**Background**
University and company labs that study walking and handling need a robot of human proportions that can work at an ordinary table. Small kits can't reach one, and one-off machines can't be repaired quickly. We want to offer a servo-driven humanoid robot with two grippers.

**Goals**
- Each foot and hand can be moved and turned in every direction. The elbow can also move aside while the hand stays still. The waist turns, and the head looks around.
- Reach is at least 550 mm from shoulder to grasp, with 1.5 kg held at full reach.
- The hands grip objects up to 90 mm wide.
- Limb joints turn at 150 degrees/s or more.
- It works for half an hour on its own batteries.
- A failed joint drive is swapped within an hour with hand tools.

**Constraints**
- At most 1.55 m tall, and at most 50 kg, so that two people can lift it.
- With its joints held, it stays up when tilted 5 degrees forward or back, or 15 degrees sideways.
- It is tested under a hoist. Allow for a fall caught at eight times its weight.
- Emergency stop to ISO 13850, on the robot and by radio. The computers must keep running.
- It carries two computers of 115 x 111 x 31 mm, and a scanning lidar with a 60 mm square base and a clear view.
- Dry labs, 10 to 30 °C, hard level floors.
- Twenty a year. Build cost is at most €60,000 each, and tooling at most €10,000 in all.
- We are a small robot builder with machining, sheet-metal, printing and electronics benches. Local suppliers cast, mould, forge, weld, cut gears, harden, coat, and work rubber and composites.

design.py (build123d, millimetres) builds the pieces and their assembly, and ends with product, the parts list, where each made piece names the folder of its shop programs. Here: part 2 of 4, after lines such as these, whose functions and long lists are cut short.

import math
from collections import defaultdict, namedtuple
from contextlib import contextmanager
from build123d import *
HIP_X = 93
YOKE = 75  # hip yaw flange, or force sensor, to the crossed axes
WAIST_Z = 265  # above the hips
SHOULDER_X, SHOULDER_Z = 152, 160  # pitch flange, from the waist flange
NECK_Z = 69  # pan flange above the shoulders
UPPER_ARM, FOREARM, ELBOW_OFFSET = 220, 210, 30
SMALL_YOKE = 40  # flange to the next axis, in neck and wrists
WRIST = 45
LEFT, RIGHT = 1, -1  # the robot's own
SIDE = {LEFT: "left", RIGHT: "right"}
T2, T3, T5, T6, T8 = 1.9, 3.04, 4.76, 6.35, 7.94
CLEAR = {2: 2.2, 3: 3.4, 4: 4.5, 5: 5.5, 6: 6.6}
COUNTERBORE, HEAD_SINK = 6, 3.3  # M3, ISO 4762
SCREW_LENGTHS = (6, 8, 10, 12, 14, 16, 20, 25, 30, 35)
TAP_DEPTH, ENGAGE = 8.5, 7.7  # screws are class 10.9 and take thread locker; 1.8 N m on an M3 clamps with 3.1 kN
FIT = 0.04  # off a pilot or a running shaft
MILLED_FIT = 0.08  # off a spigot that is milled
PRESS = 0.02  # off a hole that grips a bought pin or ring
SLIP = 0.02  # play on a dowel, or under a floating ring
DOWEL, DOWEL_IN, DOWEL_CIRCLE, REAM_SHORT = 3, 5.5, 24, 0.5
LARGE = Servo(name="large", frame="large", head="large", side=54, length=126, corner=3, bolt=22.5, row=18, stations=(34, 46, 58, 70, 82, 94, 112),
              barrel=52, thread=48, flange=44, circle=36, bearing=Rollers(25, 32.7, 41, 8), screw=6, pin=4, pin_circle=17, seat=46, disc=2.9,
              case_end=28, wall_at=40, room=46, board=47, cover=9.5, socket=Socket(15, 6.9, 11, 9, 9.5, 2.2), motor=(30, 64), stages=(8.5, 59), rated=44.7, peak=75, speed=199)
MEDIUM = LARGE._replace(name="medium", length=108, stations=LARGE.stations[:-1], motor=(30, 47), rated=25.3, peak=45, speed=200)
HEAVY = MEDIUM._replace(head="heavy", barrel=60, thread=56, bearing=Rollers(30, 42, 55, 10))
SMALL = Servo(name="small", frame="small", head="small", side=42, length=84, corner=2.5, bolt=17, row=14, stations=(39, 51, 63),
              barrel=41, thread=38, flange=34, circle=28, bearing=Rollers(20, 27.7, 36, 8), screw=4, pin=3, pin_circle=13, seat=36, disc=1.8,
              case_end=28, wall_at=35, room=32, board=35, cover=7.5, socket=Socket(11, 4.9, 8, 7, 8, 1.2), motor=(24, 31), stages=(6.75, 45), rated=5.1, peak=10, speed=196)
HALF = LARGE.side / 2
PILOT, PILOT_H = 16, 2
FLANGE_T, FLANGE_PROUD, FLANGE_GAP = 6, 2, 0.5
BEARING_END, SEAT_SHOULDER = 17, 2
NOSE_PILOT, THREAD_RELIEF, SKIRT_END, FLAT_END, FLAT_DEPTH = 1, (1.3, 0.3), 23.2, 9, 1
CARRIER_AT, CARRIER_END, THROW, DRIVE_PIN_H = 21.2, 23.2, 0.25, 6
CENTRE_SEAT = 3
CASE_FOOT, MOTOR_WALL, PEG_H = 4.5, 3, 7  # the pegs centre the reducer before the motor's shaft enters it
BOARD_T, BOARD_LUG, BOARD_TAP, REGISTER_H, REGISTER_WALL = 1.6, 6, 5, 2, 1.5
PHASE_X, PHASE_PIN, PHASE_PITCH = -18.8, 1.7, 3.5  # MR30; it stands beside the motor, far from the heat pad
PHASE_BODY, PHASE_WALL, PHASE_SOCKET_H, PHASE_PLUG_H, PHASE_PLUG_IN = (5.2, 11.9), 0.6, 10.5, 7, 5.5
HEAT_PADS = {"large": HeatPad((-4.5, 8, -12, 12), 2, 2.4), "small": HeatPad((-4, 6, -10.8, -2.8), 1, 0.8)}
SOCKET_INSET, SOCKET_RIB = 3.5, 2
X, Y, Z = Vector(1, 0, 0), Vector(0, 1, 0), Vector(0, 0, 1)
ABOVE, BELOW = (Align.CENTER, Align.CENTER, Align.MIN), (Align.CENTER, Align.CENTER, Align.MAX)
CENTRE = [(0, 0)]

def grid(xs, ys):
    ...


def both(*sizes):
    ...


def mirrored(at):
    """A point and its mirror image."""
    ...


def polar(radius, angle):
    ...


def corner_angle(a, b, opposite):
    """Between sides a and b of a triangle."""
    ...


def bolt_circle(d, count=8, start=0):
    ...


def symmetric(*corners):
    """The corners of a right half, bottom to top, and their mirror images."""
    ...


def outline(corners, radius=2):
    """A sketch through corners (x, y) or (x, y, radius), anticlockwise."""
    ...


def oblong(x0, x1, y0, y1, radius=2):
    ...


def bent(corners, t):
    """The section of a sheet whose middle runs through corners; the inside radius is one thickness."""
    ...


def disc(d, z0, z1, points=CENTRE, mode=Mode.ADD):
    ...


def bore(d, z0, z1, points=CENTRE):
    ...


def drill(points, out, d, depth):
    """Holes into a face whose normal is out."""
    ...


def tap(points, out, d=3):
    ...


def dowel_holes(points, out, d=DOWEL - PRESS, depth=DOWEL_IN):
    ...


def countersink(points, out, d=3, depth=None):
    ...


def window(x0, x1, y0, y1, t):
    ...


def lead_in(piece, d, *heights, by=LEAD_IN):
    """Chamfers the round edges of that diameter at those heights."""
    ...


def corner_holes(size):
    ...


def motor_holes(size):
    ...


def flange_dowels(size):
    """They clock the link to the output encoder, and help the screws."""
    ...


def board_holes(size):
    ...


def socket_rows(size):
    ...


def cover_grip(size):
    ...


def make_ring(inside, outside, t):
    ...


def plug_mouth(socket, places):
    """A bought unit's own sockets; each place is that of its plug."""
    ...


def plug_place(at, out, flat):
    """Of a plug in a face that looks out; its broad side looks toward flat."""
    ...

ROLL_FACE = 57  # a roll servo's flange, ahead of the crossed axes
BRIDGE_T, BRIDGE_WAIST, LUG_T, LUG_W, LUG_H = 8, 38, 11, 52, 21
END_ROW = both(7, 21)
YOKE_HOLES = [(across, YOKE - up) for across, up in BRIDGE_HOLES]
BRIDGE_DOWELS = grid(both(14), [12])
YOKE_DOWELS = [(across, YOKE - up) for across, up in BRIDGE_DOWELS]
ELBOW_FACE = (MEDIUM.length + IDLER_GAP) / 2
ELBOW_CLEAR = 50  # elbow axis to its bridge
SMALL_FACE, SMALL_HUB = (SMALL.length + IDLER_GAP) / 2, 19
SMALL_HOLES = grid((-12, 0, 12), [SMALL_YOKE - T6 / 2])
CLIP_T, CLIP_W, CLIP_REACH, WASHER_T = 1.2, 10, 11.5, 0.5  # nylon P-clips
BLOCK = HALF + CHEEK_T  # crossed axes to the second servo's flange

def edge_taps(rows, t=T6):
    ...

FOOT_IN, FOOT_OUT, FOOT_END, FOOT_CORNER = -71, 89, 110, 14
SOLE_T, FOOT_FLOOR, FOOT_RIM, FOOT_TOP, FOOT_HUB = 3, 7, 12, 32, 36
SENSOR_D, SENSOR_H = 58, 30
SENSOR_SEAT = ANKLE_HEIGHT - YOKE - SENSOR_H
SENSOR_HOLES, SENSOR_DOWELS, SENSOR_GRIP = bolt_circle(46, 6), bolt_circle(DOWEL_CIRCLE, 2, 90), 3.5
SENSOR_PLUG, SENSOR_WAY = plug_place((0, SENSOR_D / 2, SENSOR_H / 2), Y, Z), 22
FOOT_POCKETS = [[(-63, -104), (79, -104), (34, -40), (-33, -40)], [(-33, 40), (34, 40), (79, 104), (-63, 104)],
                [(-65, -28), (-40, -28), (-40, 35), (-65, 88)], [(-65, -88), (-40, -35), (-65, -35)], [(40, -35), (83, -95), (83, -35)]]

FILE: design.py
RIG_SEAT = [(34, -28), (FOOT_OUT + 12, -28), (FOOT_OUT + 12, 120), (34, 27)]
RIG_Z, RIG_W, RIG_GRIP, RIG_HOLES = FOOT_RIM - 1, 40, 10, grid((53, 66), both(12))
CASTOR_AT = (166, 0, 31)
CASTOR_BALL, CASTOR_CUP, CASTOR_H, CASTOR_LIP, CASTOR_STEM = 22, 36, 29.5, 22, 8  # the 20 mm stem is cut off inside the arm


def make_foot(side):
    with BuildPart() as foot:
        extrude(Pos(0, 0, SOLE_T) * oblong(FOOT_IN, FOOT_OUT, -FOOT_END, FOOT_END, FOOT_CORNER), FOOT_TOP - SOLE_T)
        for plane, start, end in ((Plane.XZ, FOOT_IN, FOOT_OUT), (Plane.YZ, -FOOT_END, FOOT_END)):  # slopes from the hub to the rim
            slopes = outline([(start, 0), (end, 0), (end, FOOT_RIM), (FOOT_HUB, FOOT_TOP), (-FOOT_HUB, FOOT_TOP), (start, FOOT_RIM)], 0)
            extrude(plane * slopes, FOOT_END, both=True, mode=Mode.INTERSECT)
        for corners in FOOT_POCKETS:  # they leave ribs from the hub to the corners and sides
            extrude(Pos(0, 0, FOOT_FLOOR) * outline(corners, 6), FOOT_TOP, mode=Mode.SUBTRACT)
        extrude(Pos(0, 0, RIG_Z) * outline(RIG_SEAT, 6), FOOT_TOP, mode=Mode.SUBTRACT)
        bore(SENSOR_D + 4, SENSOR_SEAT, FOOT_TOP)  # nothing bridges the sensor
        extrude(Pos(0, 0, 20) * oblong(*both(SENSOR_WAY / 2), 0, 50, 0), FOOT_TOP, mode=Mode.SUBTRACT)  # way for its plug
        bore(CLEAR[3], 0, SENSOR_SEAT, SENSOR_HOLES)
        bore(COUNTERBORE, 0, SENSOR_SEAT - SENSOR_GRIP, SENSOR_HOLES)
        bore(4, 0, RIG_Z, RIG_HOLES)
        if side == RIGHT:
            mirror(about=Plane.YZ, mode=Mode.REPLACE)
    return foot.part


def make_sole():
    with BuildPart() as sole:
        extrude(oblong(FOOT_IN, FOOT_OUT, -FOOT_END, FOOT_END, FOOT_CORNER), SOLE_T)
        bore(8, 0, SOLE_T, SENSOR_HOLES)
    return sole.part


def make_outrigger():
    """Rises outward from the foot, and holds a castor just off the floor."""
    (x, _, z), top = CASTOR_AT, RIG_Z + RIG_GRIP
    with BuildPart() as arm:
        extrude(Plane.XZ * outline([(43, RIG_Z, 0), (120, RIG_Z), (124, 22, 8), (x - 20, z, 8), (x + 22, z), (x + 30, z + 6, 3), (x + 30, z + 15, 3),
                                    (x - 20, z + 9, 20), (74, top, 8), (43, top)]), RIG_W / 2, both=True)
        bore(CLEAR[4], RIG_Z, top, RIG_HOLES)
        drill([CASTOR_AT], -Z, 8, 15)
    return arm.part


def make_castor_cup():
    middle = CASTOR_BALL / 2 - CASTOR_H
    with BuildPart() as cup:
        disc(CASTOR_CUP, 0, -8)
        with Locations((0, 0, -8)):
            Cone(CASTOR_BALL / 2 + 1, CASTOR_CUP / 2, CASTOR_LIP - 8, align=BELOW)
        with Locations((0, 0, middle)):
            Sphere(CASTOR_BALL / 2 + 0.1, mode=Mode.SUBTRACT)
        disc(8, 0, CASTOR_STEM)
    return cup.part


def make_castor_ball():
    with BuildPart() as ball:
        with Locations((0, 0, CASTOR_BALL / 2 - CASTOR_H)):
            Sphere(CASTOR_BALL / 2)
    return ball.part


def make_force_sensor():
    with BuildPart() as sensor:
        disc(SENSOR_D, 0, SENSOR_H - 3)
        disc(SENSOR_D - 8, 0, SENSOR_H)
        disc(PILOT - FIT, 0, SENSOR_H + PILOT_H)
        lead_in(sensor, PILOT - FIT, SENSOR_H + PILOT_H)
        bore(3, 0, TAP_DEPTH, SENSOR_HOLES)
        bore(3, SENSOR_H, SENSOR_H - TAP_DEPTH, bolt_circle(LARGE.circle))
        dowel_holes([(*p, SENSOR_H) for p in SENSOR_DOWELS], Z)
        plug_mouth(SMALL.socket, [SENSOR_PLUG])
    return sensor.part


# ---------------------------------------------------------------- pelvis; heights count from the hip axes
PELVIS_DECK = 211
PELVIS_TOP = PELVIS_DECK + T6
DECK_ROW = both(32, 52)
YAW_HOLES = grid(both(HIP_X - MEDIUM.row, HIP_X + MEDIUM.row), [YOKE + MEDIUM.stations[k] for k in (0, 1, 4, 5)])
PELVIS_DECK_HOLES = grid(DECK_ROW, [PELVIS_DECK + T6 / 2])
POST_D, POST_BORE, POST_TOP, POST_HOLES = 57, 43, 6, bolt_circle(50, 6)
Pack = namedtuple("Pack", "name width height z holes plug plug_at")
PACK_LENGTH, FOAM_T, FOAM_GAP = 158, 3, 2
PELVIS_CLIP = (101, 186)
SERVO_PACK = Pack("Servo", 120, 59, 130.5, grid(both(HIP_X - MEDIUM.row), [YOKE + MEDIUM.stations[k] for k in (2, 3)]), (16, 30, 24), (49, 58))
LOGIC_PACK = Pack("Logic", 72, 40, 186, grid(both(47), (176, 196)), (9, 16, 12), (-22, 62))
PLUG_IN, PACK_VENTS, PACK_TAB = 8, range(-40, 41, 8), (28, 8)
HANDLE_X, HANDLE_Z, HANDLE_CENTRES, HANDLE_H, HANDLE_D = 101, 156, 96, 30, 8


def make_pelvis_plate(front):
    low, edge = YOKE + MEDIUM.case_end - 2, HIP_X + HALF
    with BuildPart() as plate:
        extrude(outline(symmetric((64, 94), (70, low), (edge, low), (edge, 198, 8), (edge - 12, 211, 8), (92, 211), (78, 199, 4), (60, 199, 4), (60, PELVIS_TOP))), T5)
        for pack in (SERVO_PACK, LOGIC_PACK):  # each pack lies on its window's sill
            extrude(oblong(*both(pack.width / 2 + 0.5), pack.z - pack.height / 2, pack.z + pack.height / 2 + 0.5, 2.5), T5, mode=Mode.SUBTRACT)
        bore(CLEAR[3], 0, T5, YAW_HOLES + PELVIS_DECK_HOLES + SERVO_PACK.holes)
        bore(3, 0, T5, LOGIC_PACK.holes)
        if front:
            countersink([(x, HANDLE_Z + y, 0) for x, y in grid(both(HANDLE_X), both(HANDLE_CENTRES / 2))], -Z)
        else:
            bore(3, 0, T5, mirrored(PELVIS_CLIP))
    return plate.part


def make_pelvis_deck():
    with BuildPart() as deck:
        Box(2 * HALF, 120, T6, align=ABOVE)
        bore(POST_BORE - 9, 0, T6)
        bore(CLEAR[3], 0, T6, [(y, x) for x, y in POST_HOLES])
        edge_taps(DECK_ROW)
    return deck.part


def make_waist_post():
    """A cup whose floor, at z = 0, lies on the waist flange."""
    height = WAIST_Z - PELVIS_TOP
    with BuildPart() as post:
        disc(POST_D, 0, height)
        bore(POST_BORE, POST_TOP, height)
        bore(PILOT, 0, POST_TOP)
        lead_in(post, PILOT, 0)
        bore(CLEAR[3], 0, POST_TOP, bolt_circle(HEAVY.circle))
        bore(DOWEL + SLIP, 0, POST_TOP, flange_dowels(HEAVY))
        tap([(*p, height) for p in POST_HOLES], Z)
    return post.part


def make_pack_cover(pack):
    """A hat over the pack's end; its two feet lie on z = 0."""
    wall, crown, foot = (pack.width + 1 + T2) / 2, PACK_LENGTH / 2 - HALF - T5 + T2 / 2 + FOAM_GAP, pack.holes[-1][0] + 6
    holes = [(x, z - pack.z) for x, z in pack.holes]
    low, high, edge = holes[0][1] - 6, holes[-1][1] + 6, pack.height / 2 - 1
    with BuildPart() as cover:
        extrude(Plane.XZ * bent(symmetric((foot, T2 / 2), (wall, T2 / 2), (wall, crown)), T2), edge, both=True)
        side_view = outline([(low, -1), (high, -1), (high, 10), (edge, 20), (edge, crown + T2), (-edge, crown + T2), (-edge, 20), (low, 10)], 0)
        extrude(Plane.YZ * side_view, foot, both=True, mode=Mode.INTERSECT)
        if pack is SERVO_PACK:  # finger tab and vents
            extrude(Pos(0, 0, crown - T2 / 2) * oblong(*both(PACK_TAB[0] / 2), -edge - PACK_TAB[1], 0, 3), T2)
            with BuildSketch(Plane.XY.offset(crown)):
                with Locations(*grid(PACK_VENTS, [0])):
                    SlotOverall(pack.height - 24, 4, rotation=90)
            extrude(amount=T2, both=True, mode=Mode.SUBTRACT)
        bore(CLEAR[3] + 0.2, 0, T2, holes)
    return cover.part


def make_pack(pack):
    with BuildPart() as cells:
        Box(pack.width, PACK_LENGTH, pack.height)
        fillet(cells.edges(), 3)
        with Locations((*pack.plug_at, pack.height / 2)):  # its socket
            Box(pack.plug[0] - 3, pack.plug[1] - 3, PLUG_IN + 0.5, align=BELOW, mode=Mode.SUBTRACT)
    return cells.part


def make_pack_plug(pack):
    """Pulled, it leaves nothing live outside the pack."""
    with BuildPart() as plug:
        extrude(oblong(*both(pack.plug[0] / 2, pack.plug[1] / 2)), pack.plug[2])
        Box(pack.plug[0] - 3, pack.plug[1] - 3, PLUG_IN, align=BELOW)
    return plug.part


def make_foam_pad():
    """Drawn free; the cover squeezes it by a third."""
    with BuildPart() as pad:
        Box(60, 30, FOAM_T, align=BELOW)
    return pad.part


def make_handle():
    with BuildPart() as handle:
        with BuildLine(Plane.YZ) as bow:
            FilletPolyline(*symmetric((HANDLE_CENTRES / 2, 0), (HANDLE_CENTRES / 2, HANDLE_H)), radius=12)
        with BuildSketch(Plane((0, HANDLE_CENTRES / 2, 0))):
            Circle(HANDLE_D / 2)
        sweep(path=bow.wire())
        bore(3, 0, TAP_DEPTH, grid([0], both(HANDLE_CENTRES / 2)))
    return handle.part


# ---------------------------------------------------------------- chest; heights count from the shoulder axis
CHEST_END, STEM, STEM_END = SHOULDER_X - MEDIUM.case_end, 35, -146
CHEST_SIDE = HALF + 0.3
SIDE_ROWS = (-84, -140)
SHOULDER_SERVO_HOLES = grid(both(*[SHOULDER_X - MEDIUM.stations[k] for k in (0, 2, 3, 5)]), both(MEDIUM.row))
NECK_MOUNT_HOLES, NECK_MOUNT_T = grid(both(18), both(12)), HALF - SMALL.side / 2
NECK_SERVO_HOLES = grid(both(SMALL.row), [NECK_Z - station for station in SMALL.stations[1:]])
CHEST_SIDE_HOLES = grid(both(CHEST_SIDE + T6 / 2), SIDE_ROWS)
WAIST_HOLES = {True: grid(both(MEDIUM.row), [MEDIUM.stations[k] - SHOULDER_Z for k in (0, 2, 5)]),
               False: grid(both(MEDIUM.row), [MEDIUM.stations[k] - SHOULDER_Z for k in (1, 5)])}
PC_T, PC_DEPTH, PC_H, PC_Z, PC_SPACER = 31, 111, 115, -93, 18
PC_HOLES = grid(both(19), both(40))
WAIST_NOTCH = (*both(14.5), STEM_END - 3, SKIRT_END + 1 - SHOULDER_Z, 1)  # round the waist's gear case
PC_X = CHEST_SIDE + T6 + PC_SPACER
STANDOFF, STANDOFF_HOLES = 30, grid(both(7), [-129])
BACK_Y, BACK_END, BACK_HALF, COVER_HALF, DECK_END = HALF + T6 + STANDOFF, -168, 88, 68, 125
TOP_ROW, COVER_ROW = both(30, 106), (-50, 0, 50)
DECK_HOLES = grid(TOP_ROW, (HALF + T6 / 2, BACK_Y + T6 / 2)) + grid(both(5), [NECK_MOUNT_T / 2 - HALF - 0.4])
EYE_X, EYE_Y, EYE_HALF, EYE_L, EYE_FOOT, EYE_PAD, EYE_T, EYE_RISE, EYE_BORE = 106, -8, 15, 50, 6, 10, 12, 21, 11  # the bores lie over the feet, so that it comes down on its soles
HANGER_HOLES = grid(both(19), (40, 52))  # in the -x face of the medium housing: across, and from the output face
EYE_SCREWS, DECK_WINDOW = [(x, y) for y, station in HANGER_HOLES for x in both(SHOULDER_X - station)], 90
AERIALS, AERIAL_Y, AERIAL_STUB, AERIAL_L, AERIAL_D, AERIAL_LEAN = (-64, 40), 84, 20, 96, 10, -17
BACK_CLIP, STEM_CLIP, BATTERY_CLIP, DECK_GROMMET, DECK_GROMMET_D = (88, -70), (29, -105), (74, -139.5), (40, 48.4), 25
SWITCH_AT, SWITCH_BODY = (32, 12), (19, 12.7, 11)
Unit = namedtuple("Unit", "name width height depth x z screws")
ROUTER = Unit("Router", 150, 60, 26, 0, -10, 136)
BUS_BOX = Unit("Bus interface", 28, 50, 22, -97, -2, 16)
POWER_BOX = Unit("Power board", 116, 42, 26, 0, -78, 104)
CONTACTOR = Unit("Contactor", 40, 30, 36, 24, -151, 28)
CHOPPER = Unit("Brake chopper", 32, 30, 36, -50, -151, 20)
STOP_BOX = Unit("Stop receiver", 28, 36, 22, 97, -2, 16)
IMU = Unit("Inertial unit", 36, 24, 12, -15, -152, 24)
FUSE_BOX = Unit("Precharge fuse holder", 26, 10, 12, 24, -129, 16)
BACK_UNITS = (ROUTER, BUS_BOX, POWER_BOX, CONTACTOR, CHOPPER, STOP_BOX, FUSE_BOX)
BRANCH_ROW, BRANCH_X = 6, {"hip": STEM_CLIP[0] - CLIP_REACH, "arm": -STEM_CLIP[0], "knee": STEM_CLIP[0] + CLIP_REACH}  # the left side's sockets on the power board
BRANCH_PLUGS = {f"{name} {branch}": plug_place((side * x, BRANCH_ROW, 0), -Z, X) for side, name in SIDE.items() for branch, x in BRANCH_X.items()}
TRUNK_PLUG = plug_place((0, BRANCH_ROW, 0), -Z, X)
STOP_Z, STOP_D, STOP_COLLAR, STOP_HEAD, STOP_RISE, STOP_NECK, STOP_DEEP, STOP_TAB = -48.5, 16, (20, 5), (30, 14), 27, 9.5, 28, 6
STOP_PANEL, STOP_NUT = 2, 4


def unit_holes(unit, placed=True):
    return [(x - placed * unit.x, placed * unit.z) for x in both(unit.screws / 2)]


def make_chest_plate(front):
    t = T3 if front else T6
    with BuildPart() as plate:
        extrude(outline(symmetric((STEM, STEM_END, 4), (STEM, -HALF - 2, 4), (CHEST_END, -HALF - 2), (CHEST_END, HALF, 1))), t)
        extrude(oblong(-17, 17, -48 if front else -63.5, -25), t, mode=Mode.SUBTRACT)  # behind, the waist's plugs stand in it
        extrude(oblong(*WAIST_NOTCH), t, mode=Mode.SUBTRACT)
        bore(CLEAR[3], 0, t, SHOULDER_SERVO_HOLES + NECK_MOUNT_HOLES + CHEST_SIDE_HOLES + WAIST_HOLES[front])
        if not front:
            bore(3, 0, t, STANDOFF_HOLES + mirrored(STEM_CLIP))
            window(-10, 10, -120, -72, t)
            for sign in both(1):
                window(sign * 64, sign * 114, -11, 11, t)
                extrude(oblong(*sorted((sign * 44.5, sign * 55.5)), -17, 17), t, mode=Mode.SUBTRACT)  # for the shoulder's plugs
            tap([(x, HALF, t / 2) for x in TOP_ROW], Y)
    return plate.part


def make_chest_side():
    with BuildPart() as plate:
        extrude(oblong(-HALF, HALF, STEM_END, -44, 1), T6)
        extrude(oblong(*WAIST_NOTCH), T6, mode=Mode.SUBTRACT)
        window(-12, 12, -124, -56, T6)
        countersink([(x, PC_Z + y, 0) for x, y in PC_HOLES], -Z)
        edge_taps(SIDE_ROWS)
    return plate.part


def make_neck_mount():
    """Packs the narrower neck servo out to the chest plates"""
    with BuildPart() as mount:
        extrude(oblong(-23, 23, -17, HALF, 0), NECK_MOUNT_T)
        bore(CLEAR[3], 0, NECK_MOUNT_T, NECK_SERVO_HOLES)
        bore(COUNTERBORE, NECK_MOUNT_T - 3.2, NECK_MOUNT_T, NECK_SERVO_HOLES)
        bore(3, 0, NECK_MOUNT_T, NECK_MOUNT_HOLES)
        tap([(x, HALF, -y - SMALL.side / 2) for x, y in DECK_HOLES[-2:]], Y)
    return mount.part


def make_chest_deck():
    with BuildPart() as deck:
        extrude(outline(symmetric((CHEST_END, -HALF - T3), (CHEST_END, BACK_Y + T6 + 4, 8), (BACK_HALF - 8, DECK_END, 4))), T6)
        extrude(oblong(-SMALL.side / 2 - 0.4, DECK_WINDOW, *both(SMALL.side / 2 + 0.4), 3), T6, mode=Mode.SUBTRACT)  # for the neck servo and its plugs
        window(-DECK_WINDOW, -30, *both(SMALL.side / 2 + 0.4), T6)
        bore(DECK_GROMMET_D, 0, T6, [DECK_GROMMET])  # the head's cables come up here
        window(-52, 28, 76, 110, T6)
        for start, end in ((-94, 20), (58, 94)):  # fingers reach the plugs of shoulders and waist
            window(start, end, 37, 60, T6)
        bore(AERIAL_D + 3, 0, T6, grid(AERIALS, [AERIAL_Y]))
        bore(CLEAR[3], 0, T6, DECK_HOLES)
        bore(CLEAR[4], 0, T6, EYE_SCREWS)
        tap([(x, DECK_END, T6 / 2) for x in COVER_ROW], Y)
    return deck.part


def make_back_plate():
    with BuildPart() as plate:
        extrude(outline(symmetric((BACK_HALF - 18, BACK_END), (BACK_HALF - 4, -140, 10), (BACK_HALF, -88, 20), (117, -30, 10), (117, HALF, 1))), T6)
        window(-46, 46, -122, -46, T6)  # the branches leave the power board here
        for sign in both(1):  # the computers' cables pass here
            window(sign * 58, sign * 78, -122, -46, T6)
        window(-60, 60, -36, 12, T6)
        bore(CLEAR[3], 0, T6, STANDOFF_HOLES + [p for unit in (*BACK_UNITS, IMU) for p in unit_holes(unit)])
        bore(3, 0, T6, mirrored(BACK_CLIP) + mirrored(BATTERY_CLIP))
        tap([(x, HALF, T6 / 2) for x in TOP_ROW], Y)
        tap([(x, BACK_END, T6 / 2) for x in COVER_ROW], -Y)
    return plate.part


def make_back_cover():
    """Its rear wall lies on the deck's edge with z = 0, and its floor reaches in under the back plate."""
    reach = DECK_END - BACK_Y
    with BuildPart() as cover:
        extrude(Plane.YZ * bent([(HALF + T6 + 1.5, T2 / 2), (BACK_END - T2 / 2, T2 / 2), (BACK_END - T2 / 2, -reach - 2)], T2), COVER_HALF, both=True)
        with BuildSketch():  # vents
            with Locations(*grid(both(37), range(-130, 0, 20))):
                SlotOverall(42, 6)
            with Locations((-SWITCH_AT[0], SWITCH_AT[1])):
                Rectangle(SWITCH_BODY[0] + 0.3, SWITCH_BODY[1] + 0.3)
        extrude(amount=T2, mode=Mode.SUBTRACT)
        bore(STOP_D + 0.2, 0, T2, [(0, STOP_Z)])
        bore(CLEAR[3] + 0.2, 0, T2, grid(COVER_ROW, [HALF + T6 / 2]))
        drill([(x, BACK_END - T2, T6 / 2 - reach) for x in COVER_ROW], -Y, CLEAR[3] + 0.2, T2)
    return cover.part


def make_main_switch():
    width, height, depth = SWITCH_BODY
    with BuildPart() as switch:
        Box(width, height, depth, align=BELOW)
        Box(7.8, 4.8, 17.1, align=BELOW)  # tabs
        Box(21, 15, 2, align=ABOVE)
        extrude(Plane.XZ * outline([(-8.3, 2), (8.3, 2), (8.3, 5.1), (-8.3, 3.1)], 0), 5, both=True)
        extrude(Plane.XZ * outline(symmetric((width / 2, -8), (width / 2 + 0.6, -T2)), 0), 2.5, both=True)  # barbs
    return switch.part


def make_stop_body():
    """Its collar lies on the cover with z = 0."""
    with BuildPart() as body:
        disc(STOP_COLLAR[0], 0, STOP_COLLAR[1])
        fillet(body.edges().group_by(Axis.Z)[-1], 1.2)
        disc(STOP_D, 0, -STOP_NECK)
        bore(STOP_D - 3, 0, STOP_COLLAR[1])
    return body.part


def make_stop_head():
    """It latches 4 mm further in, and a twist frees it."""
    with BuildPart() as head:
        disc(STOP_HEAD[0], STOP_RISE - STOP_HEAD[1], STOP_RISE)
        fillet(head.edges().group_by(Axis.Z)[-1], STOP_HEAD[1] / 2)
        disc(STOP_D - 3 - FIT, 4.2, STOP_RISE)
    return head.part


def make_stop_nut():
    with BuildPart() as nut:
        disc(STOP_COLLAR[0], -STOP_PANEL, -STOP_PANEL - STOP_NUT)
        bore(2, 0, -STOP_NECK, bolt_circle(STOP_COLLAR[0], 12))
        bore(STOP_D, 0, -STOP_NECK)
    return nut.part


def make_stop_contacts():
    with BuildPart() as contacts:
        extrude(Pos(0, 0, -STOP_NECK) * oblong(*both(STOP_COLLAR[0] / 2, STOP_COLLAR[0] / 2)), -6)
        extrude(Pos(0, 0, -STOP_NECK) * oblong(*both(8.9, 8.7), 0), STOP_NECK - STOP_DEEP)
        with Locations(*[(*p, -STOP_DEEP) for p in grid(both(6.7), both(4.4))]):  # solder tabs
            Box(0.5, 2.8, STOP_TAB, align=BELOW)
    return contacts.part


def make_cable_clip(d):
    """The cable runs along y over x = 0."""
    with BuildPart() as clip:
        with BuildSketch(Plane.XZ):
            Rectangle(CLIP_REACH + CLIP_W / 2, 2 * CLIP_T, align=Align.MIN)
            with Locations((0, d / 2 + CLIP_T)):
                Circle(d / 2 + CLIP_T)
                Circle(d / 2, mode=Mode.SUBTRACT)
        extrude(amount=CLIP_W / 2, both=True)
        bore(CLEAR[3], 0, 2 * CLIP_T, [(CLIP_REACH, 0)])
    return clip.part


def make_unit(unit):
    """A boxed electronic unit that lies on z = 0."""
    with BuildPart() as box:
        extrude(oblong(*both(unit.width / 2, unit.height / 2), 3), unit.depth)
        chamfer(box.edges().group_by(Axis.Z)[-1], 1)
        bore(3, 0, TAP_DEPTH, unit_holes(unit, placed=False))
        if unit is ROUTER:
            drill([(-x, unit.height / 2, AERIAL_Y - BACK_Y - T6) for x in AERIALS], Y, 5, 6)
        if unit is POWER_BOX:
            plug_mouth(LARGE.socket, BRANCH_PLUGS.values())
            plug_mouth(SMALL.socket, [TRUNK_PLUG])
    return box.part


def make_aerial(lean):
    """Its stub screws into the router, and rises through the deck to the knuckle."""
    with BuildPart() as aerial:
        disc(5, 0, -5)
        disc(AERIAL_D - 1, 0, AERIAL_STUB)
        with Locations(Location((0, 0, AERIAL_STUB), (0, lean, 0))):
            Cylinder(AERIAL_D / 2 + 1, AERIAL_D + 1, rotation=(90, 0, 0))
            Cylinder(AERIAL_D / 2, AERIAL_L, align=ABOVE)
        fillet(aerial.edges().filter_by(GeomType.CIRCLE).sort_by(Axis.Z)[-1], 3)
    return aerial.part


def make_computer():
    """It lies on z = 0 with its ports toward +x."""
    with BuildPart() as computer:
        extrude(oblong(*both(PC_DEPTH / 2, PC_H / 2), 10), PC_T)
        chamfer(computer.edges().filter_by(Plane.XY), 1.5)
        with Locations((PC_DEPTH / 2, -2, 11)):
            Box(6, 70, 9, mode=Mode.SUBTRACT)
        bore(3, 0, TAP_DEPTH, PC_HOLES)
    return computer.part


def make_computer_ports():
    with BuildPart() as panel:
        with Locations((PC_DEPTH / 2 - 1.75, -2, 11)):
            Box(2.5, 70, 9)
            with Locations(*grid([1], (-22, 0, 22))):
                Box(2.5, 13, 5.5, mode=Mode.SUBTRACT)  # USB A
    return panel.part


def make_spacer():
    with BuildPart() as spacer:
        disc(6, 0, PC_SPACER)
        bore(3.2, 0, PC_SPACER)
    return spacer.part


def make_standoff():
    with BuildPart() as standoff:
        with BuildSketch():
            RegularPolygon(5.5 / 2, 6, major_radius=False)
        extrude(amount=STANDOFF)
        disc(3, 0, -6)
        bore(3, STANDOFF, STANDOFF - 10)
    return standoff.part


def make_lifting_eye():
    """Its foot lies on the deck with z = 0, screwed through it to the shoulder servo's housing; its bore takes the 10 mm pin of a shackle."""
    front, rear, top = EYE_Y - EYE_T / 2, EYE_Y + EYE_T / 2, EYE_RISE + 13
    with BuildPart() as eye:
        extrude(Plane.YZ * outline([(-EYE_L / 2, 0, 0), (EYE_L / 2, 0, 0), (EYE_L / 2, EYE_FOOT, 1), (-front, EYE_FOOT, 1), (-front, EYE_PAD, 1), (rear, EYE_PAD, 1),
                                    (rear, top), (front, top), (front, EYE_FOOT, 1), (-EYE_L / 2, EYE_FOOT, 1)]), EYE_HALF, both=True)
        extrude(Plane.XZ * outline(symmetric((EYE_HALF, 0, 0), (EYE_HALF, top, EYE_HALF - 1))), EYE_L, both=True, mode=Mode.INTERSECT)
        drill([(0, front, EYE_RISE)], -Y, EYE_BORE, EYE_T)
        bore(CLEAR[4], 0, EYE_FOOT, [(x - EYE_X, y) for x, y in EYE_SCREWS if x > 0])
    return eye.part


def make_nut():
    d, across, height = 4, 7, 3.2  # ISO 4032
    with BuildPart() as nut:
        with BuildSketch():
            RegularPolygon(across / 2, 6, major_radius=False)
        extrude(amount=height)
        bore(d, 0, height)
    return nut.part


# ---------------------------------------------------------------- head; its origin lies on the tilt axis
HEAD_SEAT, HEAD_TOP, HEAD_FRONT, HEAD_HALF, HEAD_GRIP = SMALL.side / 2, 34, -56, 32, 3.5
SMALL_COLUMNS = [SMALL_FACE - station for station in SMALL.stations[::2]]
HEAD_HOLES = grid([-x for x in SMALL_COLUMNS], both(SMALL.row))
SENSOR_ROW = both(22)
LIDAR_HOLES, WEBCAM_HOLES = grid(SENSOR_ROW, both(26)), grid(SENSOR_ROW, [-40])
DEPTH_CAMERA, DEPTH_CAMERA_Z, DEPTH_CAMERA_ROW, DEPTH_CAMERA_GRIP = (126, 20, 8), 23, 26, 4.5


def make_head_block():
    with BuildPart() as block:
        extrude(Pos(0, 0, HEAD_SEAT) * oblong(-HEAD_HALF, HEAD_HALF, HEAD_FRONT, HEAD_HALF, 3), HEAD_TOP - HEAD_SEAT)
        extrude(Pos(0, 0, HEAD_SEAT + HEAD_GRIP) * oblong(-27, 27, -21, 21, 6), HEAD_TOP, mode=Mode.SUBTRACT)
        bore(CLEAR[3], HEAD_SEAT, HEAD_TOP, HEAD_HOLES + LIDAR_HOLES + WEBCAM_HOLES)
        tap([(x, HEAD_FRONT, DEPTH_CAMERA_ROW) for x in SENSOR_ROW], -Y)
    return block.part


def make_lidar():
    with BuildPart() as lidar:
        extrude(oblong(-30, 30, -30, 30, 5), 36)
        with BuildSketch(Plane.XZ):  # shoulder, window and cap
            Polygon((0, 36), (28, 36), (28, 48), (23, 50), (20.5, 77), (24.5, 79), (24.5, 88), (22.5, 90), (0, 90), align=None)
        revolve(axis=Axis.Z)
        bore(3, 0, TAP_DEPTH, LIDAR_HOLES)
    return lidar.part


def make_webcam():
    with BuildPart() as camera:
        extrude(oblong(-27, 27, HEAD_FRONT + 4, -33, 3), 8)
        with BuildSketch(Plane.XZ.offset(31)):
            with Locations((0, 19)):
                RectangleRounded(90, 27, 8)
        extrude(amount=24)
        fillet(camera.edges().group_by(Axis.Y)[0], 4)
        drill([(0, -55, 19)], -Y, 16, 2)  # lens
        with Locations(*[(x, -55, 19) for x in both(27)]):  # lamp windows
            Box(7, 1.6, 17, mode=Mode.SUBTRACT)
        bore(3, 0, TAP_DEPTH, WEBCAM_HOLES)
    return camera.part


def make_depth_camera():
    """Its back is z = 0."""
    width, height, depth = DEPTH_CAMERA
    holes = grid(SENSOR_ROW, [DEPTH_CAMERA_ROW - DEPTH_CAMERA_Z])
    with BuildPart() as camera:
        extrude(oblong(*both(width / 2, height / 2), 3), depth)
        bore(7, depth - 1, depth, grid((-48, -35, 8, 35), [0]))  # lenses and projector
        bore(CLEAR[3], 0, depth, holes)
        bore(COUNTERBORE, DEPTH_CAMERA_GRIP, depth, holes)
    return camera.part


# ---------------------------------------------------------------- arms
ARM_END = UPPER_ARM - ELBOW_CLEAR
ARM_SERVO_HOLES = grid(both(MEDIUM.row), [BLOCK + MEDIUM.stations[k] for k in (0, 3, 5)])
ARM_BRIDGE_HOLES = grid((-MEDIUM.row, 0, MEDIUM.row), [ARM_END - T8 / 2])
TURN_FACE = FOREARM - SMALL_YOKE
# The clips' screws go into spare holes of the servos
ARM_CLIP, ELBOW_CLIP = (MEDIUM.row, BLOCK + MEDIUM.stations[1]), (MEDIUM.stations[3] - ELBOW_FACE, -MEDIUM.row)
FOREARM_CLIP, WRIST_CLIP = (SMALL.row, TURN_FACE - SMALL.stations[1]), (SMALL_FACE - SMALL.stations[1], -SMALL.row)
FOREARM_ELBOW_HOLES = grid([MEDIUM.stations[k] - ELBOW_FACE for k in (0, 5)], both(MEDIUM.row))
FOREARM_WRIST_HOLES = grid(both(SMALL.row), [TURN_FACE - station for station in SMALL.stations[::2]])
FOREARM_BENDS = (34, 82)
EAR_T, EAR_END, CROSS_WEB = 4, 18, WRIST - SMALL.side - 0.4
CROSS_GAP = SMALL.side + 0.1  # between the ears, which the screws draw in


def forearm_jog(front):
    """How far a forearm plate steps outward between the elbow servo and the narrower, offset twist servo."""
    return SMALL.side / 2 - HALF + (-ELBOW_OFFSET if front else ELBOW_OFFSET)


def make_upper_arm_plate():
    with BuildPart() as plate:
        extrude(oblong(-HALF, HALF, BLOCK + MEDIUM.case_end, ARM_END, 3), T5)
        window(-11, 11, BLOCK + MEDIUM.stations[0] + 4, BLOCK + MEDIUM.stations[4], T5)
        bore(CLEAR[3], 0, T5, ARM_SERVO_HOLES + ARM_BRIDGE_HOLES + [ARM_CLIP])
    return plate.part

def make_elbow_bridge():
    with BuildPart() as bridge:
        Box(2 * HALF, 2 * ELBOW_FACE, T8, align=ABOVE)
        extrude(oblong(-13, 13, -38, 38, 8), T8, mode=Mode.SUBTRACT)
        edge_taps([x for x, _ in ARM_BRIDGE_HOLES], T8)
        for sign in both(1):
            tap([(x, sign * ELBOW_FACE, T8 / 2) for x in END_ROW], sign * Y)
        dowel_holes([(x, ELBOW_FACE, T8 / 2) for x, _ in BRIDGE_DOWELS], Y)
    return bridge.part


def make_forearm_plate(side, front):
    """It lies on the elbow servo with z = 0, and y runs to the wrist."""
    (first, second), jog = FOREARM_BENDS, forearm_jog(front)
    start, end, narrow = 3 - HALF, TURN_FACE - SMALL.case_end, SMALL.side / 2
    inner, outer = MEDIUM.case_end - ELBOW_FACE, MEDIUM.length - MEDIUM.cover - ELBOW_FACE + 1
    with BuildPart() as plate:
        extrude(Plane.YZ * bent([(start, T3 / 2), (first, T3 / 2), (second, jog + T3 / 2), (end, jog + T3 / 2)], T3), outer, both=True)
        extrude(oblong(inner, outer, start, end + 3, 3), 50, both=True, mode=Mode.INTERSECT)
        slope, run = Plane((0, first, T3 / 2), X, (0, -jog, second - first)), math.hypot(jog, second - first)
        taper = outline([(inner, -FOREARM), (outer, -FOREARM), (outer, 8), (narrow, run - 8), (narrow, FOREARM), (-narrow, FOREARM), (-narrow, run - 8), (inner, 8)], 0)
        extrude(slope * taper, 80, both=True, mode=Mode.INTERSECT)
        bore(CLEAR[3], 0, T3, FOREARM_ELBOW_HOLES)
        bore(CLEAR[3] + 0.2, jog, jog + T3, FOREARM_WRIST_HOLES)
        if not front:
            bore(CLEAR[3] + 0.2, 0, jog + T3, [ELBOW_CLIP, (side * FOREARM_CLIP[0], FOREARM_CLIP[1])])
        if (side == LEFT) == front:
            mirror(about=Plane.YZ, mode=Mode.REPLACE)
    return plate.part


def make_wrist_cross():
    """Two forks back to back, square to each other: the yaw servo lies above, along y, and the pitch servo below."""
    outside, reach = SMALL.side + 2 * EAR_T, WRIST / 2 + EAR_END
    rows = [WRIST / 2 + z for z in both(SMALL.row)]
    with BuildPart() as cross:
        Box(outside, outside, 2 * reach)
        with Locations((0, 0, CROSS_WEB / 2)):
            Box(CROSS_GAP, outside, reach, align=ABOVE, mode=Mode.SUBTRACT)
        with Locations((0, 0, -CROSS_WEB / 2)):
            Box(outside, CROSS_GAP, reach, align=BELOW, mode=Mode.SUBTRACT)
        drill([(outside / 2, y, z) for y, z in [*grid(SMALL_COLUMNS, rows), (WRIST_CLIP[0], rows[0])]], X, CLEAR[3], outside)
        drill([(x, outside / 2, -z) for x, z in grid(SMALL_COLUMNS, rows)], Y, CLEAR[3], outside)
    return cross.part


# ---------------------------------------------------------------- grippers; y runs out from the wrist axis, and the fingers close along x
PALM_BACK, PALM_FLOOR, PALM_LID = -21, -17, 16.2
PALM_ROOT, PALM_WALL, WALL_END, PALM_SHOULDER, PALM_END = SMALL_YOKE - T6, 7, 58.5, 86, 106
PILLAR_AT, PILLAR_D, PILLAR_ROOM = (0, 101), 7, 8  # it ends level with the walls
IDLER_BOSS, BUSH_WALL, BUSH_L = 8, 1, 4
# Crank and rocker are the outer side of a parallelogram while a spring holds their knuckle on its stop, and the tips pinch.
# When the work stops the inner link, the crank goes on, the knuckle straightens, and the tip curls round the work by some 30 degrees.
LINK_AT, LINK_STEP, LINK, LINK_W = (12, 88), (13, -11), 52, 10
CRANK, ROCKER, ROCKER_W, CURL = 23, 42, 7.5, 35
CRANK_AT = (LINK_AT[0] + LINK_STEP[0], LINK_AT[1] + LINK_STEP[1])
CRANK_LEAD, KNUCKLE = corner_angle(CRANK, LINK, ROCKER), corner_angle(CRANK, ROCKER, LINK)
CRANK_T, CRANK_NOSE, FORK_W, FORK_FLOOR = 14.4, 11, T8 + 0.4, 5
SPRING_WIRE, SPRING_D, SPRING_COILS, SPRING_LEG, SPRING_HOLE, SPRING_FREE = 1, 6, 4, 11, 1.5, 25  # 53 N mm on the stop
PALM_LID_HOLES = [*grid(both(SMALL_FACE - PALM_WALL / 2), (45, 54)), PILLAR_AT]
PALM_MOTOR, PALM_MOTOR_HOLES = 30, grid(both(22), [50])
PALM_CABLE, PALM_SLOT, THIN_CABLE = (52.5, -3), (8, 7.94), 6  # the slot's centres and width
PALM_SOCKET, PALM_PLUG = SMALL.socket._replace(out=20), plug_place((-PALM_MOTOR, *PALM_CABLE), -X, Y)  # its long hood stands out through the slot
MODULE, CRANK_TEETH, PINION_TEETH, BACKLASH = 1, 30, 16, 0.08
PINION_ANGLE = corner_angle(CRANK_AT[0], MODULE * PINION_TEETH / 2, MODULE * (CRANK_TEETH + PINION_TEETH) / 2)
MESH_ANGLE = 180 + corner_angle(CRANK_AT[0], MODULE * (CRANK_TEETH + PINION_TEETH) / 2, MODULE * PINION_TEETH / 2)  # from the first crank to the pinion
PINION_AT, IDLER_AT = [(x, CRANK_AT[1] + y) for x, y in bolt_circle(MODULE * PINION_TEETH, 2, -PINION_ANGLE)]
GEAR_Z, PINION_Z, PINION_HEX, PINION_PILOT, SKIRT_Z = (7.7, 15.7), (7.2, 16), 6, 6.2, 7.5
OUTPUT_HEX = PINION_HEX - MILLED_FIT
CRANK_SHAFT, CRANK_JOURNAL, CRANK_PIN, CRANK_HUB, CRANK_COLLAR, CRANK_FILLET, PIVOT = 8, 6, 3, 15, 11, 0.5, 4
CRANK_ENDS = (PALM_FLOOR + 0.2, PALM_LID - 0.1)
TOOTH_PHASE = ((CRANK_TEETH + PINION_TEETH) * MESH_ANGLE + PINION_TEETH * PINION_ANGLE - 90) % 180 / CRANK_TEETH  # so that two like gears mesh through both pinions
TIP_W, TIP_FACE, TIP_END, PAD_T, PAD_L, LINK_PAD = 20, -4.5, 39, 1.5, 28, (20, 42)


def palm_section():
    return outline(symmetric((SMALL_FACE, PALM_ROOT, 0), (SMALL_FACE, PALM_SHOULDER, 6), (22, PALM_END, 8)))


def gear_section(teeth):
    """Involute teeth of 20 degrees, the first on +x."""
    pitch = MODULE * teeth / 2
    base, root, tip = pitch * math.cos(math.radians(20)), pitch - 1.25 * MODULE, pitch + MODULE

    def involute(radius):
        angle = math.acos(base / max(radius, base))
        return math.tan(angle) - angle

    def flank(radius, middle, sign):
        return polar(radius, middle + sign * math.degrees((math.pi * MODULE / 2 - BACKLASH) / (2 * pitch) + involute(pitch) - involute(radius)))

    with BuildSketch() as sketch:
        with BuildLine():
            for middle in (360 * k / teeth for k in range(teeth)):
                for sign in both(1):
                    Line(flank(root, middle, sign), flank(base, middle, sign))
                    ThreePointArc(*[flank(radius, middle, sign) for radius in (base, pitch, tip)])
                ThreePointArc(flank(tip, middle, -1), polar(tip, middle), flank(tip, middle, 1))
                Line(flank(root, middle, 1), flank(root, middle + 360 / teeth, -1))
        make_face()
    return sketch.sketch


def make_gripper_case():
    inside, (x, y) = SMALL_FACE - PALM_WALL, LINK_AT
    with BuildPart() as case:
        extrude(Pos(0, 0, PALM_BACK) * palm_section(), PALM_LID - PALM_BACK)
        room = outline(symmetric((inside, PALM_ROOT + 7, 6), (inside, WALL_END), (SMALL_FACE + 1, WALL_END), (SMALL_FACE + 1, PALM_END + 1)), 0)
        extrude(Pos(0, 0, PALM_FLOOR) * room, PALM_LID - PALM_FLOOR, mode=Mode.SUBTRACT)
        rib = outline(symmetric((8, y - 8.5), (x + 5, y - 4), (x + 5, y + 4), (4, PALM_END - 0.5)), 4)  # carries the inner links
        extrude(Pos(0, 0, PALM_FLOOR) * rib, -FORK_W / 2 - PALM_FLOOR)
        disc(PILLAR_D, PALM_FLOOR, PALM_LID, [PILLAR_AT])
        disc(IDLER_BOSS, PALM_FLOOR, PINION_Z[0] - 0.1, [IDLER_AT])
        bore(CRANK_JOURNAL + 2 * BUSH_WALL - PRESS, PALM_FLOOR, PALM_BACK, mirrored(CRANK_AT))
        bore(PIVOT - PRESS, PALM_LID, PALM_BACK, [*mirrored(LINK_AT), IDLER_AT])
        bore(CLEAR[3], PALM_FLOOR, PALM_BACK, PALM_MOTOR_HOLES)
        with BuildSketch(Plane.YZ.offset(-SMALL_FACE)):  # passes the motor's plug
            with Locations(PALM_CABLE):
                SlotCenterToCenter(*PALM_SLOT, rotation=90)
        extrude(amount=PALM_WALL, mode=Mode.SUBTRACT)
        tap([(*p, PALM_LID) for p in PALM_LID_HOLES], Z)
        for sign in both(1):
            tap([(sign * SMALL_FACE, y, z) for z, y in SMALL_HOLES], sign * X)
    return case.part


def make_gripper_lid():
    """It seats on walls and pillar with z = 0, and its skirt hangs free round the gears and the pillar."""
    with BuildPart() as lid:
        extrude(palm_section(), T5)
        with BuildSketch():
            add(palm_section())
            add(oblong(*both(SMALL_FACE), 0, WALL_END + 0.2, 0), mode=Mode.SUBTRACT)
            with Locations((0, CRANK_AT[1])):
                SlotCenterToCenter(2 * CRANK_AT[0], MODULE * (CRANK_TEETH + 3.5), mode=Mode.SUBTRACT)
        extrude(amount=SKIRT_Z - PALM_LID)
        bore(CRANK_SHAFT + 2 * BUSH_WALL - PRESS, 0, T5, mirrored(CRANK_AT))
        lead_in(lid, CRANK_SHAFT + 2 * BUSH_WALL - PRESS, T5)
        bore(PIVOT + SLIP, 0, T5, [IDLER_AT])
        bore(PILLAR_ROOM, SKIRT_Z - PALM_LID, 0, [PILLAR_AT])
        bore(CLEAR[3], 0, T5, PALM_LID_HOLES)
    return lid.part


def make_crank_gear():
    with BuildPart() as gear:
        extrude(Pos(0, 0, GEAR_Z[0]) * gear_section(CRANK_TEETH), GEAR_Z[1] - GEAR_Z[0], dir=Z)
        disc(CRANK_COLLAR, CRANK_T / 2, CRANK_ENDS[1])
        disc(CRANK_SHAFT - FIT, CRANK_ENDS[0], PALM_LID + T5)
        fillet([gear.edges().filter_by(GeomType.CIRCLE).sort_by_distance((0, 0, z))[0] for z in (CRANK_T / 2, CRANK_ENDS[1])], CRANK_FILLET)
        disc(CRANK_JOURNAL - FIT, PALM_BACK, 0)
        lead_in(gear, CRANK_SHAFT - FIT, PALM_LID + T5)
        lead_in(gear, CRANK_JOURNAL - FIT, PALM_BACK)
        across = Vector(*polar(1, 90 - TOOTH_PHASE))
        drill([across * CRANK_SHAFT], across, CRANK_PIN - PRESS, 2 * CRANK_SHAFT)
    return gear.part


def make_pinion(idler=False):
    with BuildPart() as pinion:
        extrude(Pos(0, 0, PINION_Z[0]) * gear_section(PINION_TEETH), PINION_Z[1] - PINION_Z[0], dir=Z)
        bore(PIVOT + 0.03 if idler else PINION_PILOT, *PINION_Z)
        if not idler:
            with BuildSketch():
                RegularPolygon(PINION_HEX / 2, 6, major_radius=False)
            extrude(amount=PALM_LID, mode=Mode.SUBTRACT)
    return pinion.part


def make_finger_crank():
    flank = math.degrees(math.acos((CRANK_HUB - CRANK_NOSE) / 2 / CRANK))
    (x0, y0), (x1, y1) = polar(CRANK_HUB / 2, flank), polar(CRANK_NOSE / 2, flank)
    with BuildPart() as crank:
        with BuildSketch():
            Circle(CRANK_HUB / 2)
            Polygon((x0, -y0), (CRANK + x1, -y1), (CRANK + x1, y1), (x0, y0), align=None)
            with Locations((CRANK, 0)):
                Circle(CRANK_NOSE / 2)
        extrude(amount=CRANK_T / 2, both=True)
        extrude(oblong(CRANK - FORK_FLOOR, 2 * CRANK, *both(CRANK_HUB), 0), FORK_W / 2, both=True, mode=Mode.SUBTRACT)
        bore(CRANK_SHAFT, *both(CRANK_T / 2))
        lead_in(crank, CRANK_SHAFT, *both(CRANK_T / 2))
        bore(PIVOT + 0.03, *both(CRANK_T / 2), [(CRANK, 0)])
        bore(SPRING_HOLE, *both(CRANK_T / 2), [(CRANK - SPRING_LEG, 0)])
        drill([(0, CRANK_HUB / 2, 0)], Y, CRANK_PIN, CRANK_HUB)
    return crank.part


def make_finger_rocker():
    """Two flats on its heel meet the floor of the crank's fork at the ends of the knuckle's travel; between them the heel is relieved."""
    def flat_end(normal, length):
        return *polar(math.hypot(FORK_FLOOR, length), normal + math.degrees(math.atan2(length, FORK_FLOOR))), 1

    half, straight = ROCKER_W / 2, KNUCKLE + CURL + 1.5  # the allowance leaves the whole travel free at the worst tolerance
    with BuildPart() as rocker:
        extrude(outline([(-3.5, -half - 1, 3), (ROCKER + half, -half, half - 0.2), (ROCKER + half, half, half - 0.2), (14, half, 8),
                         flat_end(KNUCKLE, -5.5), flat_end(KNUCKLE, -2), flat_end(straight, 1.5), flat_end(straight, 4)]), T8)
        bore(PIVOT + 0.03, 0, T8, [(0, 0), (ROCKER, 0)])
        bore(SPRING_HOLE, 0, T8, [(SPRING_LEG, 0)])
    return rocker.part


def make_finger_link():
    with BuildPart() as link:
        with BuildSketch():
            with Locations((LINK / 2, 0)):
                SlotCenterToCenter(LINK, LINK_W)
        extrude(amount=T8)
        bore(PIVOT + 0.03, 0, T8, [(0, 0), (LINK, 0)])
    return link.part


def spring_ends():
    """Where each leg leaves the coil and where it turns up into its hole. The legs cross, so that the coil winds up as the knuckle straightens."""
    root, top = KNUCKLE / 2 - math.degrees(math.acos(SPRING_D / 2 / SPRING_LEG)), -CRANK_T / 2 - 0.3 - SPRING_WIRE / 2
    return [(Vector(*polar(SPRING_D / 2, sign * root), z), Vector(*polar(SPRING_LEG, sign * KNUCKLE / 2), z)) for sign, z in ((-1, top - SPRING_COILS * SPRING_WIRE), (1, top))]


def make_knuckle_spring():
    (low, _), (high, _) = spring_ends()
    with BuildPart() as spring:
        disc(SPRING_D + SPRING_WIRE + 0.1, low.Z - 0.55 * SPRING_WIRE, high.Z + 0.55 * SPRING_WIRE)
        bore(SPRING_D - SPRING_WIRE - 0.1, 0, low.Z - SPRING_WIRE)
        for root, knee in spring_ends():
            with BuildLine() as leg:
                FilletPolyline(root, knee, (knee.X, knee.Y, 0), radius=1.5 * SPRING_WIRE)
            with BuildSketch(Plane(root, z_dir=knee - root)):
                Circle(SPRING_WIRE / 2)
            sweep(path=leg.wire())
    return spring.part


def make_knuckle_pin():
    with BuildPart() as pin:
        disc(PIVOT, 0, TIP_W)
        lead_in(pin, PIVOT, TIP_W)
        disc(6, 0, -1)
    return pin.part


def make_link_pad():
    with BuildPart() as pad:
        extrude(oblong(*LINK_PAD, *both(T8 / 2 - 0.2), 1), PAD_T)
    return pad.part


def make_fingertip():
    with BuildPart() as tip:
        extrude(outline([(TIP_FACE, -2.5, 4), (13, -17.5, 4), (19.5, -11, 4), (1, TIP_END, 2), (TIP_FACE, TIP_END, 0)]), TIP_W / 2, both=True)
        extrude(oblong(-10, 25, -25, 6.5, 0), FORK_W / 2, both=True, mode=Mode.SUBTRACT)  # fork for both links
        bore(PIVOT - PRESS, *both(TIP_W / 2), [(0, 0), LINK_STEP])
    return tip.part


def make_finger_pad():
    with BuildPart() as pad:
        extrude(oblong(*both(TIP_W / 2), TIP_END - PAD_L, TIP_END), PAD_T)
    return pad.part


def make_gripper_motor():
    with BuildPart() as motor:
        extrude(Pos(0, 0, PALM_FLOOR) * oblong(*both(PALM_MOTOR), 41.5, 68.5, 8), 24)
        disc(14, PALM_FLOOR, PALM_FLOOR + 24, [PINION_AT])
        bore(8 + FIT, -2, PALM_LID, [PINION_AT])
        bore(3, PALM_FLOOR, PALM_FLOOR + TAP_DEPTH, PALM_MOTOR_HOLES)
        plug_mouth(PALM_SOCKET, [PALM_PLUG])
    return motor.part


def make_gripper_motor_output():
    with BuildPart() as output:
        disc(8, -1.9, PINION_Z[0])
        with BuildSketch():
            RegularPolygon(OUTPUT_HEX / 2, 6, major_radius=False)
        extrude(amount=PINION_Z[1] - 0.5)
    return output.part


def make_grommet(hole, inside, wall):
    with BuildPart() as grommet:
        disc(hole, 0, -wall)
        disc(hole + 3, 0, 1.5)
        disc(hole + 2, -wall, -wall - 1.5)
        bore(inside, 1.5, -wall - 1.5)
    return grommet.part


def make_bush(d):
    return make_ring(d, d + 2 * BUSH_WALL, BUSH_L)


def make_pin(d, length):
    with BuildPart() as pin:
        disc(d, 0, length)
        lead_in(pin, d, 0, length)
    return pin.part


# ---------------------------------------------------------------- putting it together
PLACES, BODIES, SOCKETS, PLUGS, UNIT_PLUGS, BLOCK_WAYS, LINKS = defaultdict(list), defaultdict(list, pelvis=[]), {}, {}, {}, {}, {}
JOINS, JOINTS, COUPLES, LOOPS, STOPS, FOLLOWERS, SPRINGS, DRIVES, TOOLS, CABLES, ORDER = ([] for _ in range(11))
BENCHES = [ORDER]


class Link(namedtuple("Link", "name frame")):
    """A body with its own axes, which are the world's when legs are straight and arms hang."""

    def at(self, origin=(0, 0, 0), z=Z, x=None):
        return self.frame * Plane(origin=origin, x_dir=x, z_dir=z).location


def point(place, p=(0, 0, 0)):
    return [round(v, 4) for v in (place * Pos(*p)).position]


def direction(place, way):
    return [round(v, 6) for v in ((place * Pos(*way)).position - place.position).normalized()]


def hinge(name, parent, child, origin, axis, limits, angle=0):
    """Adds a joint that stands at angle within its limits, and gives the link that it moves."""
    JOINTS.append({"name": name, "type": "hinge", "on": parent.name, "moves": child, "at": point(parent.frame, origin), "axis": direction(parent.frame, axis)})
    if limits:
        JOINTS[-1]["range"] = [round(limit - angle, 2) for limit in limits]
    LINKS[child] = Link(child, parent.frame * Location(origin, axis, angle))
    return LINKS[child]


def copy(piece, link, place):
    PLACES[piece].append(place)
    BODIES[link.name].append(f"{piece}-{len(PLACES[piece])}")
    return BODIES[link.name][-1]


def copies(piece, shape):
    return [place * shape for place in PLACES[piece]]


def step(names, place, way=Z, travel=60):
    BENCHES[-1].append({"put": list(names), "from": direction(place, way), "travel": travel} if BENCHES[-1] else {"put": list(names)})


def put(piece, link, place, way=Z, travel=60):
    name = copy(piece, link, place)
    step([name], place, way, travel)
    return name


@contextmanager
def group(name, place, way, travel=60):
    """What is put inside is built aside, and then comes in as one."""
    BENCHES.append([])
    yield
    steps = BENCHES.pop()
    BENCHES[-1].append({"group": name, "steps": steps})
    step(["@" + name], place, way, travel)


def screws(link, places, longest, kind="Screw M3", above=2):
    length = max(size for size in SCREW_LENGTHS if size <= longest)
    step([copy(f"{kind}x{length}", link, place) for place in places], places[0], Z, length + above)


def heads(place, points, z, up=True):
    return [place * Pos(x, y, z) * Rot(0 if up else 180, 0, 0) for x, y in points]


class Plate:
    """Lays a plate of thickness t on a seat that faces out, with its sketch's x and y along u and v."""

    def __init__(self, piece, link, seat, out, u, v, t, way=None, handed=False):
        self.link, self.seat, self.out, self.u, self.v, self.t = link, Vector(seat), out, u, v, t
        turned_over = u.cross(v).dot(out) < 0
        place = link.at(self.seat + out * t, -out, u) if turned_over and not handed else link.at(seat, out, v.cross(out))
        self.name = copy(piece, link, place)
        step([self.name], link.frame, way or out)

    def screw(self, holes, engage=ENGAGE, grip=None, kind="Screw M3"):
        grip = grip or self.t
        screws(self.link, [self.link.at(self.seat + self.u * x + self.v * y + self.out * grip, self.out) for x, y in holes], grip + engage, kind)
        return self

    def screw_to_flange(self, size, **how):
        return self.screw(bolt_circle(size.circle), FLANGE_T + 0.1, **how)


def press_bearing(piece, seat, ring_link, shaft_link, place):
    """Presses a flanged bearing into its seat; the shaft slides in afterwards."""
    inner, outer = copy(f"{piece} inner", shaft_link, place), copy(f"{piece} outer", ring_link, place)
    step([inner, outer], place, -Z, 10)
    JOINS.append([outer, seat, "press"])


def close_yoke(spigot_link, piece, link, seat, out, u, v, t=T5):
    """An idler plate with its bearing."""
    with group(f"{link.name} idler", link.frame, out):
        plate = Plate(piece, link, seat, out, u, v, t)
        press_bearing("Idler bearing", plate.name, link, spigot_link, link.at(seat, out))
    return plate


def press_dowels(seat, link, places):
    """Each place lies on the seat's face, with z outward."""
    pins = [copy("Pin 3x10", link, place * Pos(0, 0, -DOWEL_IN)) for place in places]
    step(pins, places[0], Z, 10)
    JOINS.extend([pin, seat, "press"] for pin in pins)


def leg_yoke(link, up):
    """Bridge and drive plate of hip or ankle; up leads from the crossed axes to the bridge."""
    bridge = Plate("Leg bridge", link, up * YOKE, -up, Y, Y.cross(up), BRIDGE_T).screw_to_flange(LARGE, kind="Sunk screw M3")
    press_dowels(bridge.name, link, [link.at(X * x - Y * ROLL_FACE + up * z, -Y) for x, z in YOKE_DOWELS])
    return Plate("Leg drive plate", link, -Y * ROLL_FACE, -Y, Y.cross(up), up, T5).screw(YOKE_HOLES)


def reducer_set(joint, size, link, place, output, output_place, folded=False):
    """The reducer with the output encoder; the encoder's flat lead has no plug, and is fed through the lead hole as the set goes in."""
    crank, sun = (hinge(f"{joint} {name}", Link(link.name, place), f"{joint} {name}", (0, 0, -size.case_end), Z, None) for name in ("eccentric", "input"))
    with group(f"{joint} reducer", place, Z, 35):
        ring, carrier = copy(f"Reducer ring {'folded' if folded else size.head}", link, place), copy(f"Reducer carrier {size.head}", output, output_place)
        eccentric, shaft = copy(f"Reducer crank {size.frame}", crank, place), copy(f"Reducer input {'folded' if folded else size.frame}", sun, place)
        step([ring, carrier, eccentric, shaft], place)
        JOINS.append([put(f"Encoder ring {size.head}", output, output_place, Z, 12), carrier, "glue"])
        JOINS.append([put(f"Encoder reader {size.head}", link, place, Z, 12), ring, "glue"])
    COUPLES.append({"follows": crank.name, "drive": joint, "ratio": -size.stages[1], "between": [eccentric, carrier], "unit": True})
    COUPLES.append({"follows": sun.name, "drive": crank.name, "ratio": size.stages[0], "between": [shaft, eccentric], "unit": True})
    return sun, carrier


def output_end(joint, size, link, place, output, output_place, carrier):
    """Gear case, output bearing and flange."""
    with group(f"{joint} gear case", place, Z, 20):
        put(f"Gear case {size.head}", link, place)
        rings = [copy(f"Output bearing {ring} {size.head}", body, at * Pos(0, 0, -BEARING_END)) for ring, body, at in (("outer", link, place), ("inner", output, output_place))]
        step(rings, place, -Z, 20)
    flange = put(f"Output flange {size.head}", output, output_place, Z, 20)
    JOINS.append([flange, carrier, "glue"])  # high-strength retaining compound beds the pins without backlash, and cures under the centre screw
    screws(output, heads(output_place, CENTRE, -CENTRE_SEAT), CARRIER_END - CENTRE_SEAT, f"Screw M{size.screw}")
    press_dowels(flange, output, heads(output_place, flange_dowels(size), 0))


def motor_module(joint, size, link, place, rotor_link, folded=False):
    """Housing and motor."""
    face = place * Pos(0, 0, -size.wall_at - MOTOR_WALL)
    put(f"Motor housing {size.name}", link, place)
    stator, rotor = copy(f"Motor stator {size.name}", link, face), copy(f"Motor rotor {'folded' if folded else size.name}", rotor_link, face)
    step([stator, rotor], place, -Z, size.length)
    screws(link, heads(face, motor_holes(size), MOTOR_WALL), 8, "Sunk screw M3")
    DRIVES.append({"joint": joint, "by": [stator, rotor], "rated": size.rated, "peak": size.peak, "speed": size.speed, "brake": False})


def close_servo(joint, size, link, place, reducer, plugs):
    """The cover comes last: the leads, which hang out of the housing, are plugged into its board first. Its sockets face plugs."""
    rear = turned(place, link, plugs) * Pos(0, 0, size.cover - size.length)
    mouths = [rear * Pos(size.side / 2 - SOCKET_INSET, y, -size.socket.height / 2) for y in socket_rows(size)]
    phases = rear * Pos(PHASE_X, 0, BOARD_T)
    with group(f"{joint} cover", place, -Z, 20):
        cover = put(f"Rear cover {size.frame}", link, rear)
        JOINS.append([put("Heat pad small" if size is SMALL else "Heat pad", link, rear * Pos(0, 0, -HEAT_PADS[size.frame].gap), Z, 10), cover, "glue"])
        with group(f"{joint} board", place, Z, 15):
            board = put(f"Driver board {size.frame}", link, rear * Pos(0, 0, BOARD_T) * Rot(180, 0, 0))
            sockets = [copy("Small socket" if size is SMALL else "Bus socket", link, mouth) for mouth in mouths]
            step(sockets, place, -Z, 10)
            if size is not SMALL:
                JOINS.append([put("Phase socket", link, phases, Z, 10), board, "solder"])
        screws(link, heads(rear, board_holes(size), BOARD_T), 6, "Screw M2")
        if size is not SMALL:
            put("Phase plug", link, phases * Pos(0, 0, PHASE_SOCKET_H), Z, 10)
    screws(link, heads(rear, corner_holes(size), -cover_grip(size), up=False), cover_grip(size) + ENGAGE)
    JOINS.extend([socket, board, "solder"] for socket in sockets)
    SOCKETS[joint] = size, link, list(zip(sockets, mouths))
    inner_leads(size, *[Link(link.name, frame) for frame in (reducer, place, rear)])


def turned(place, link, way):
    """That place, turned about its z until its x points that way in the link."""
    return Plane(place.position, direction(link.frame, way), direction(place, Z)).location


def servo(joint, size, link, face, out, across, output, dowel, way=None, plugs=None):
    """An in-line servo with its case on link and its flange on output, whose dowel lies that way.
    The flats of the motor's shaft and of the reducer's hub are first turned toward the pegs; the chamfers do the rest."""
    place = link.at(face, out, across)
    flange = turned(place, output, dowel)
    with group(f"{joint} servo", link.frame, way or -out):
        motor_module(joint, size, link, place, Link(f"{joint} input", place))
        _, carrier = reducer_set(joint, size, link, place, output, flange)
        screws(link, heads(place, corner_holes(size), CASE_FOOT - size.case_end), CASE_FOOT + ENGAGE, "Sunk screw M3" if size is HEAVY else "Screw M3")
        output_end(joint, size, link, place, output, flange, carrier)
        close_servo(joint, size, link, place, place, plugs or across)
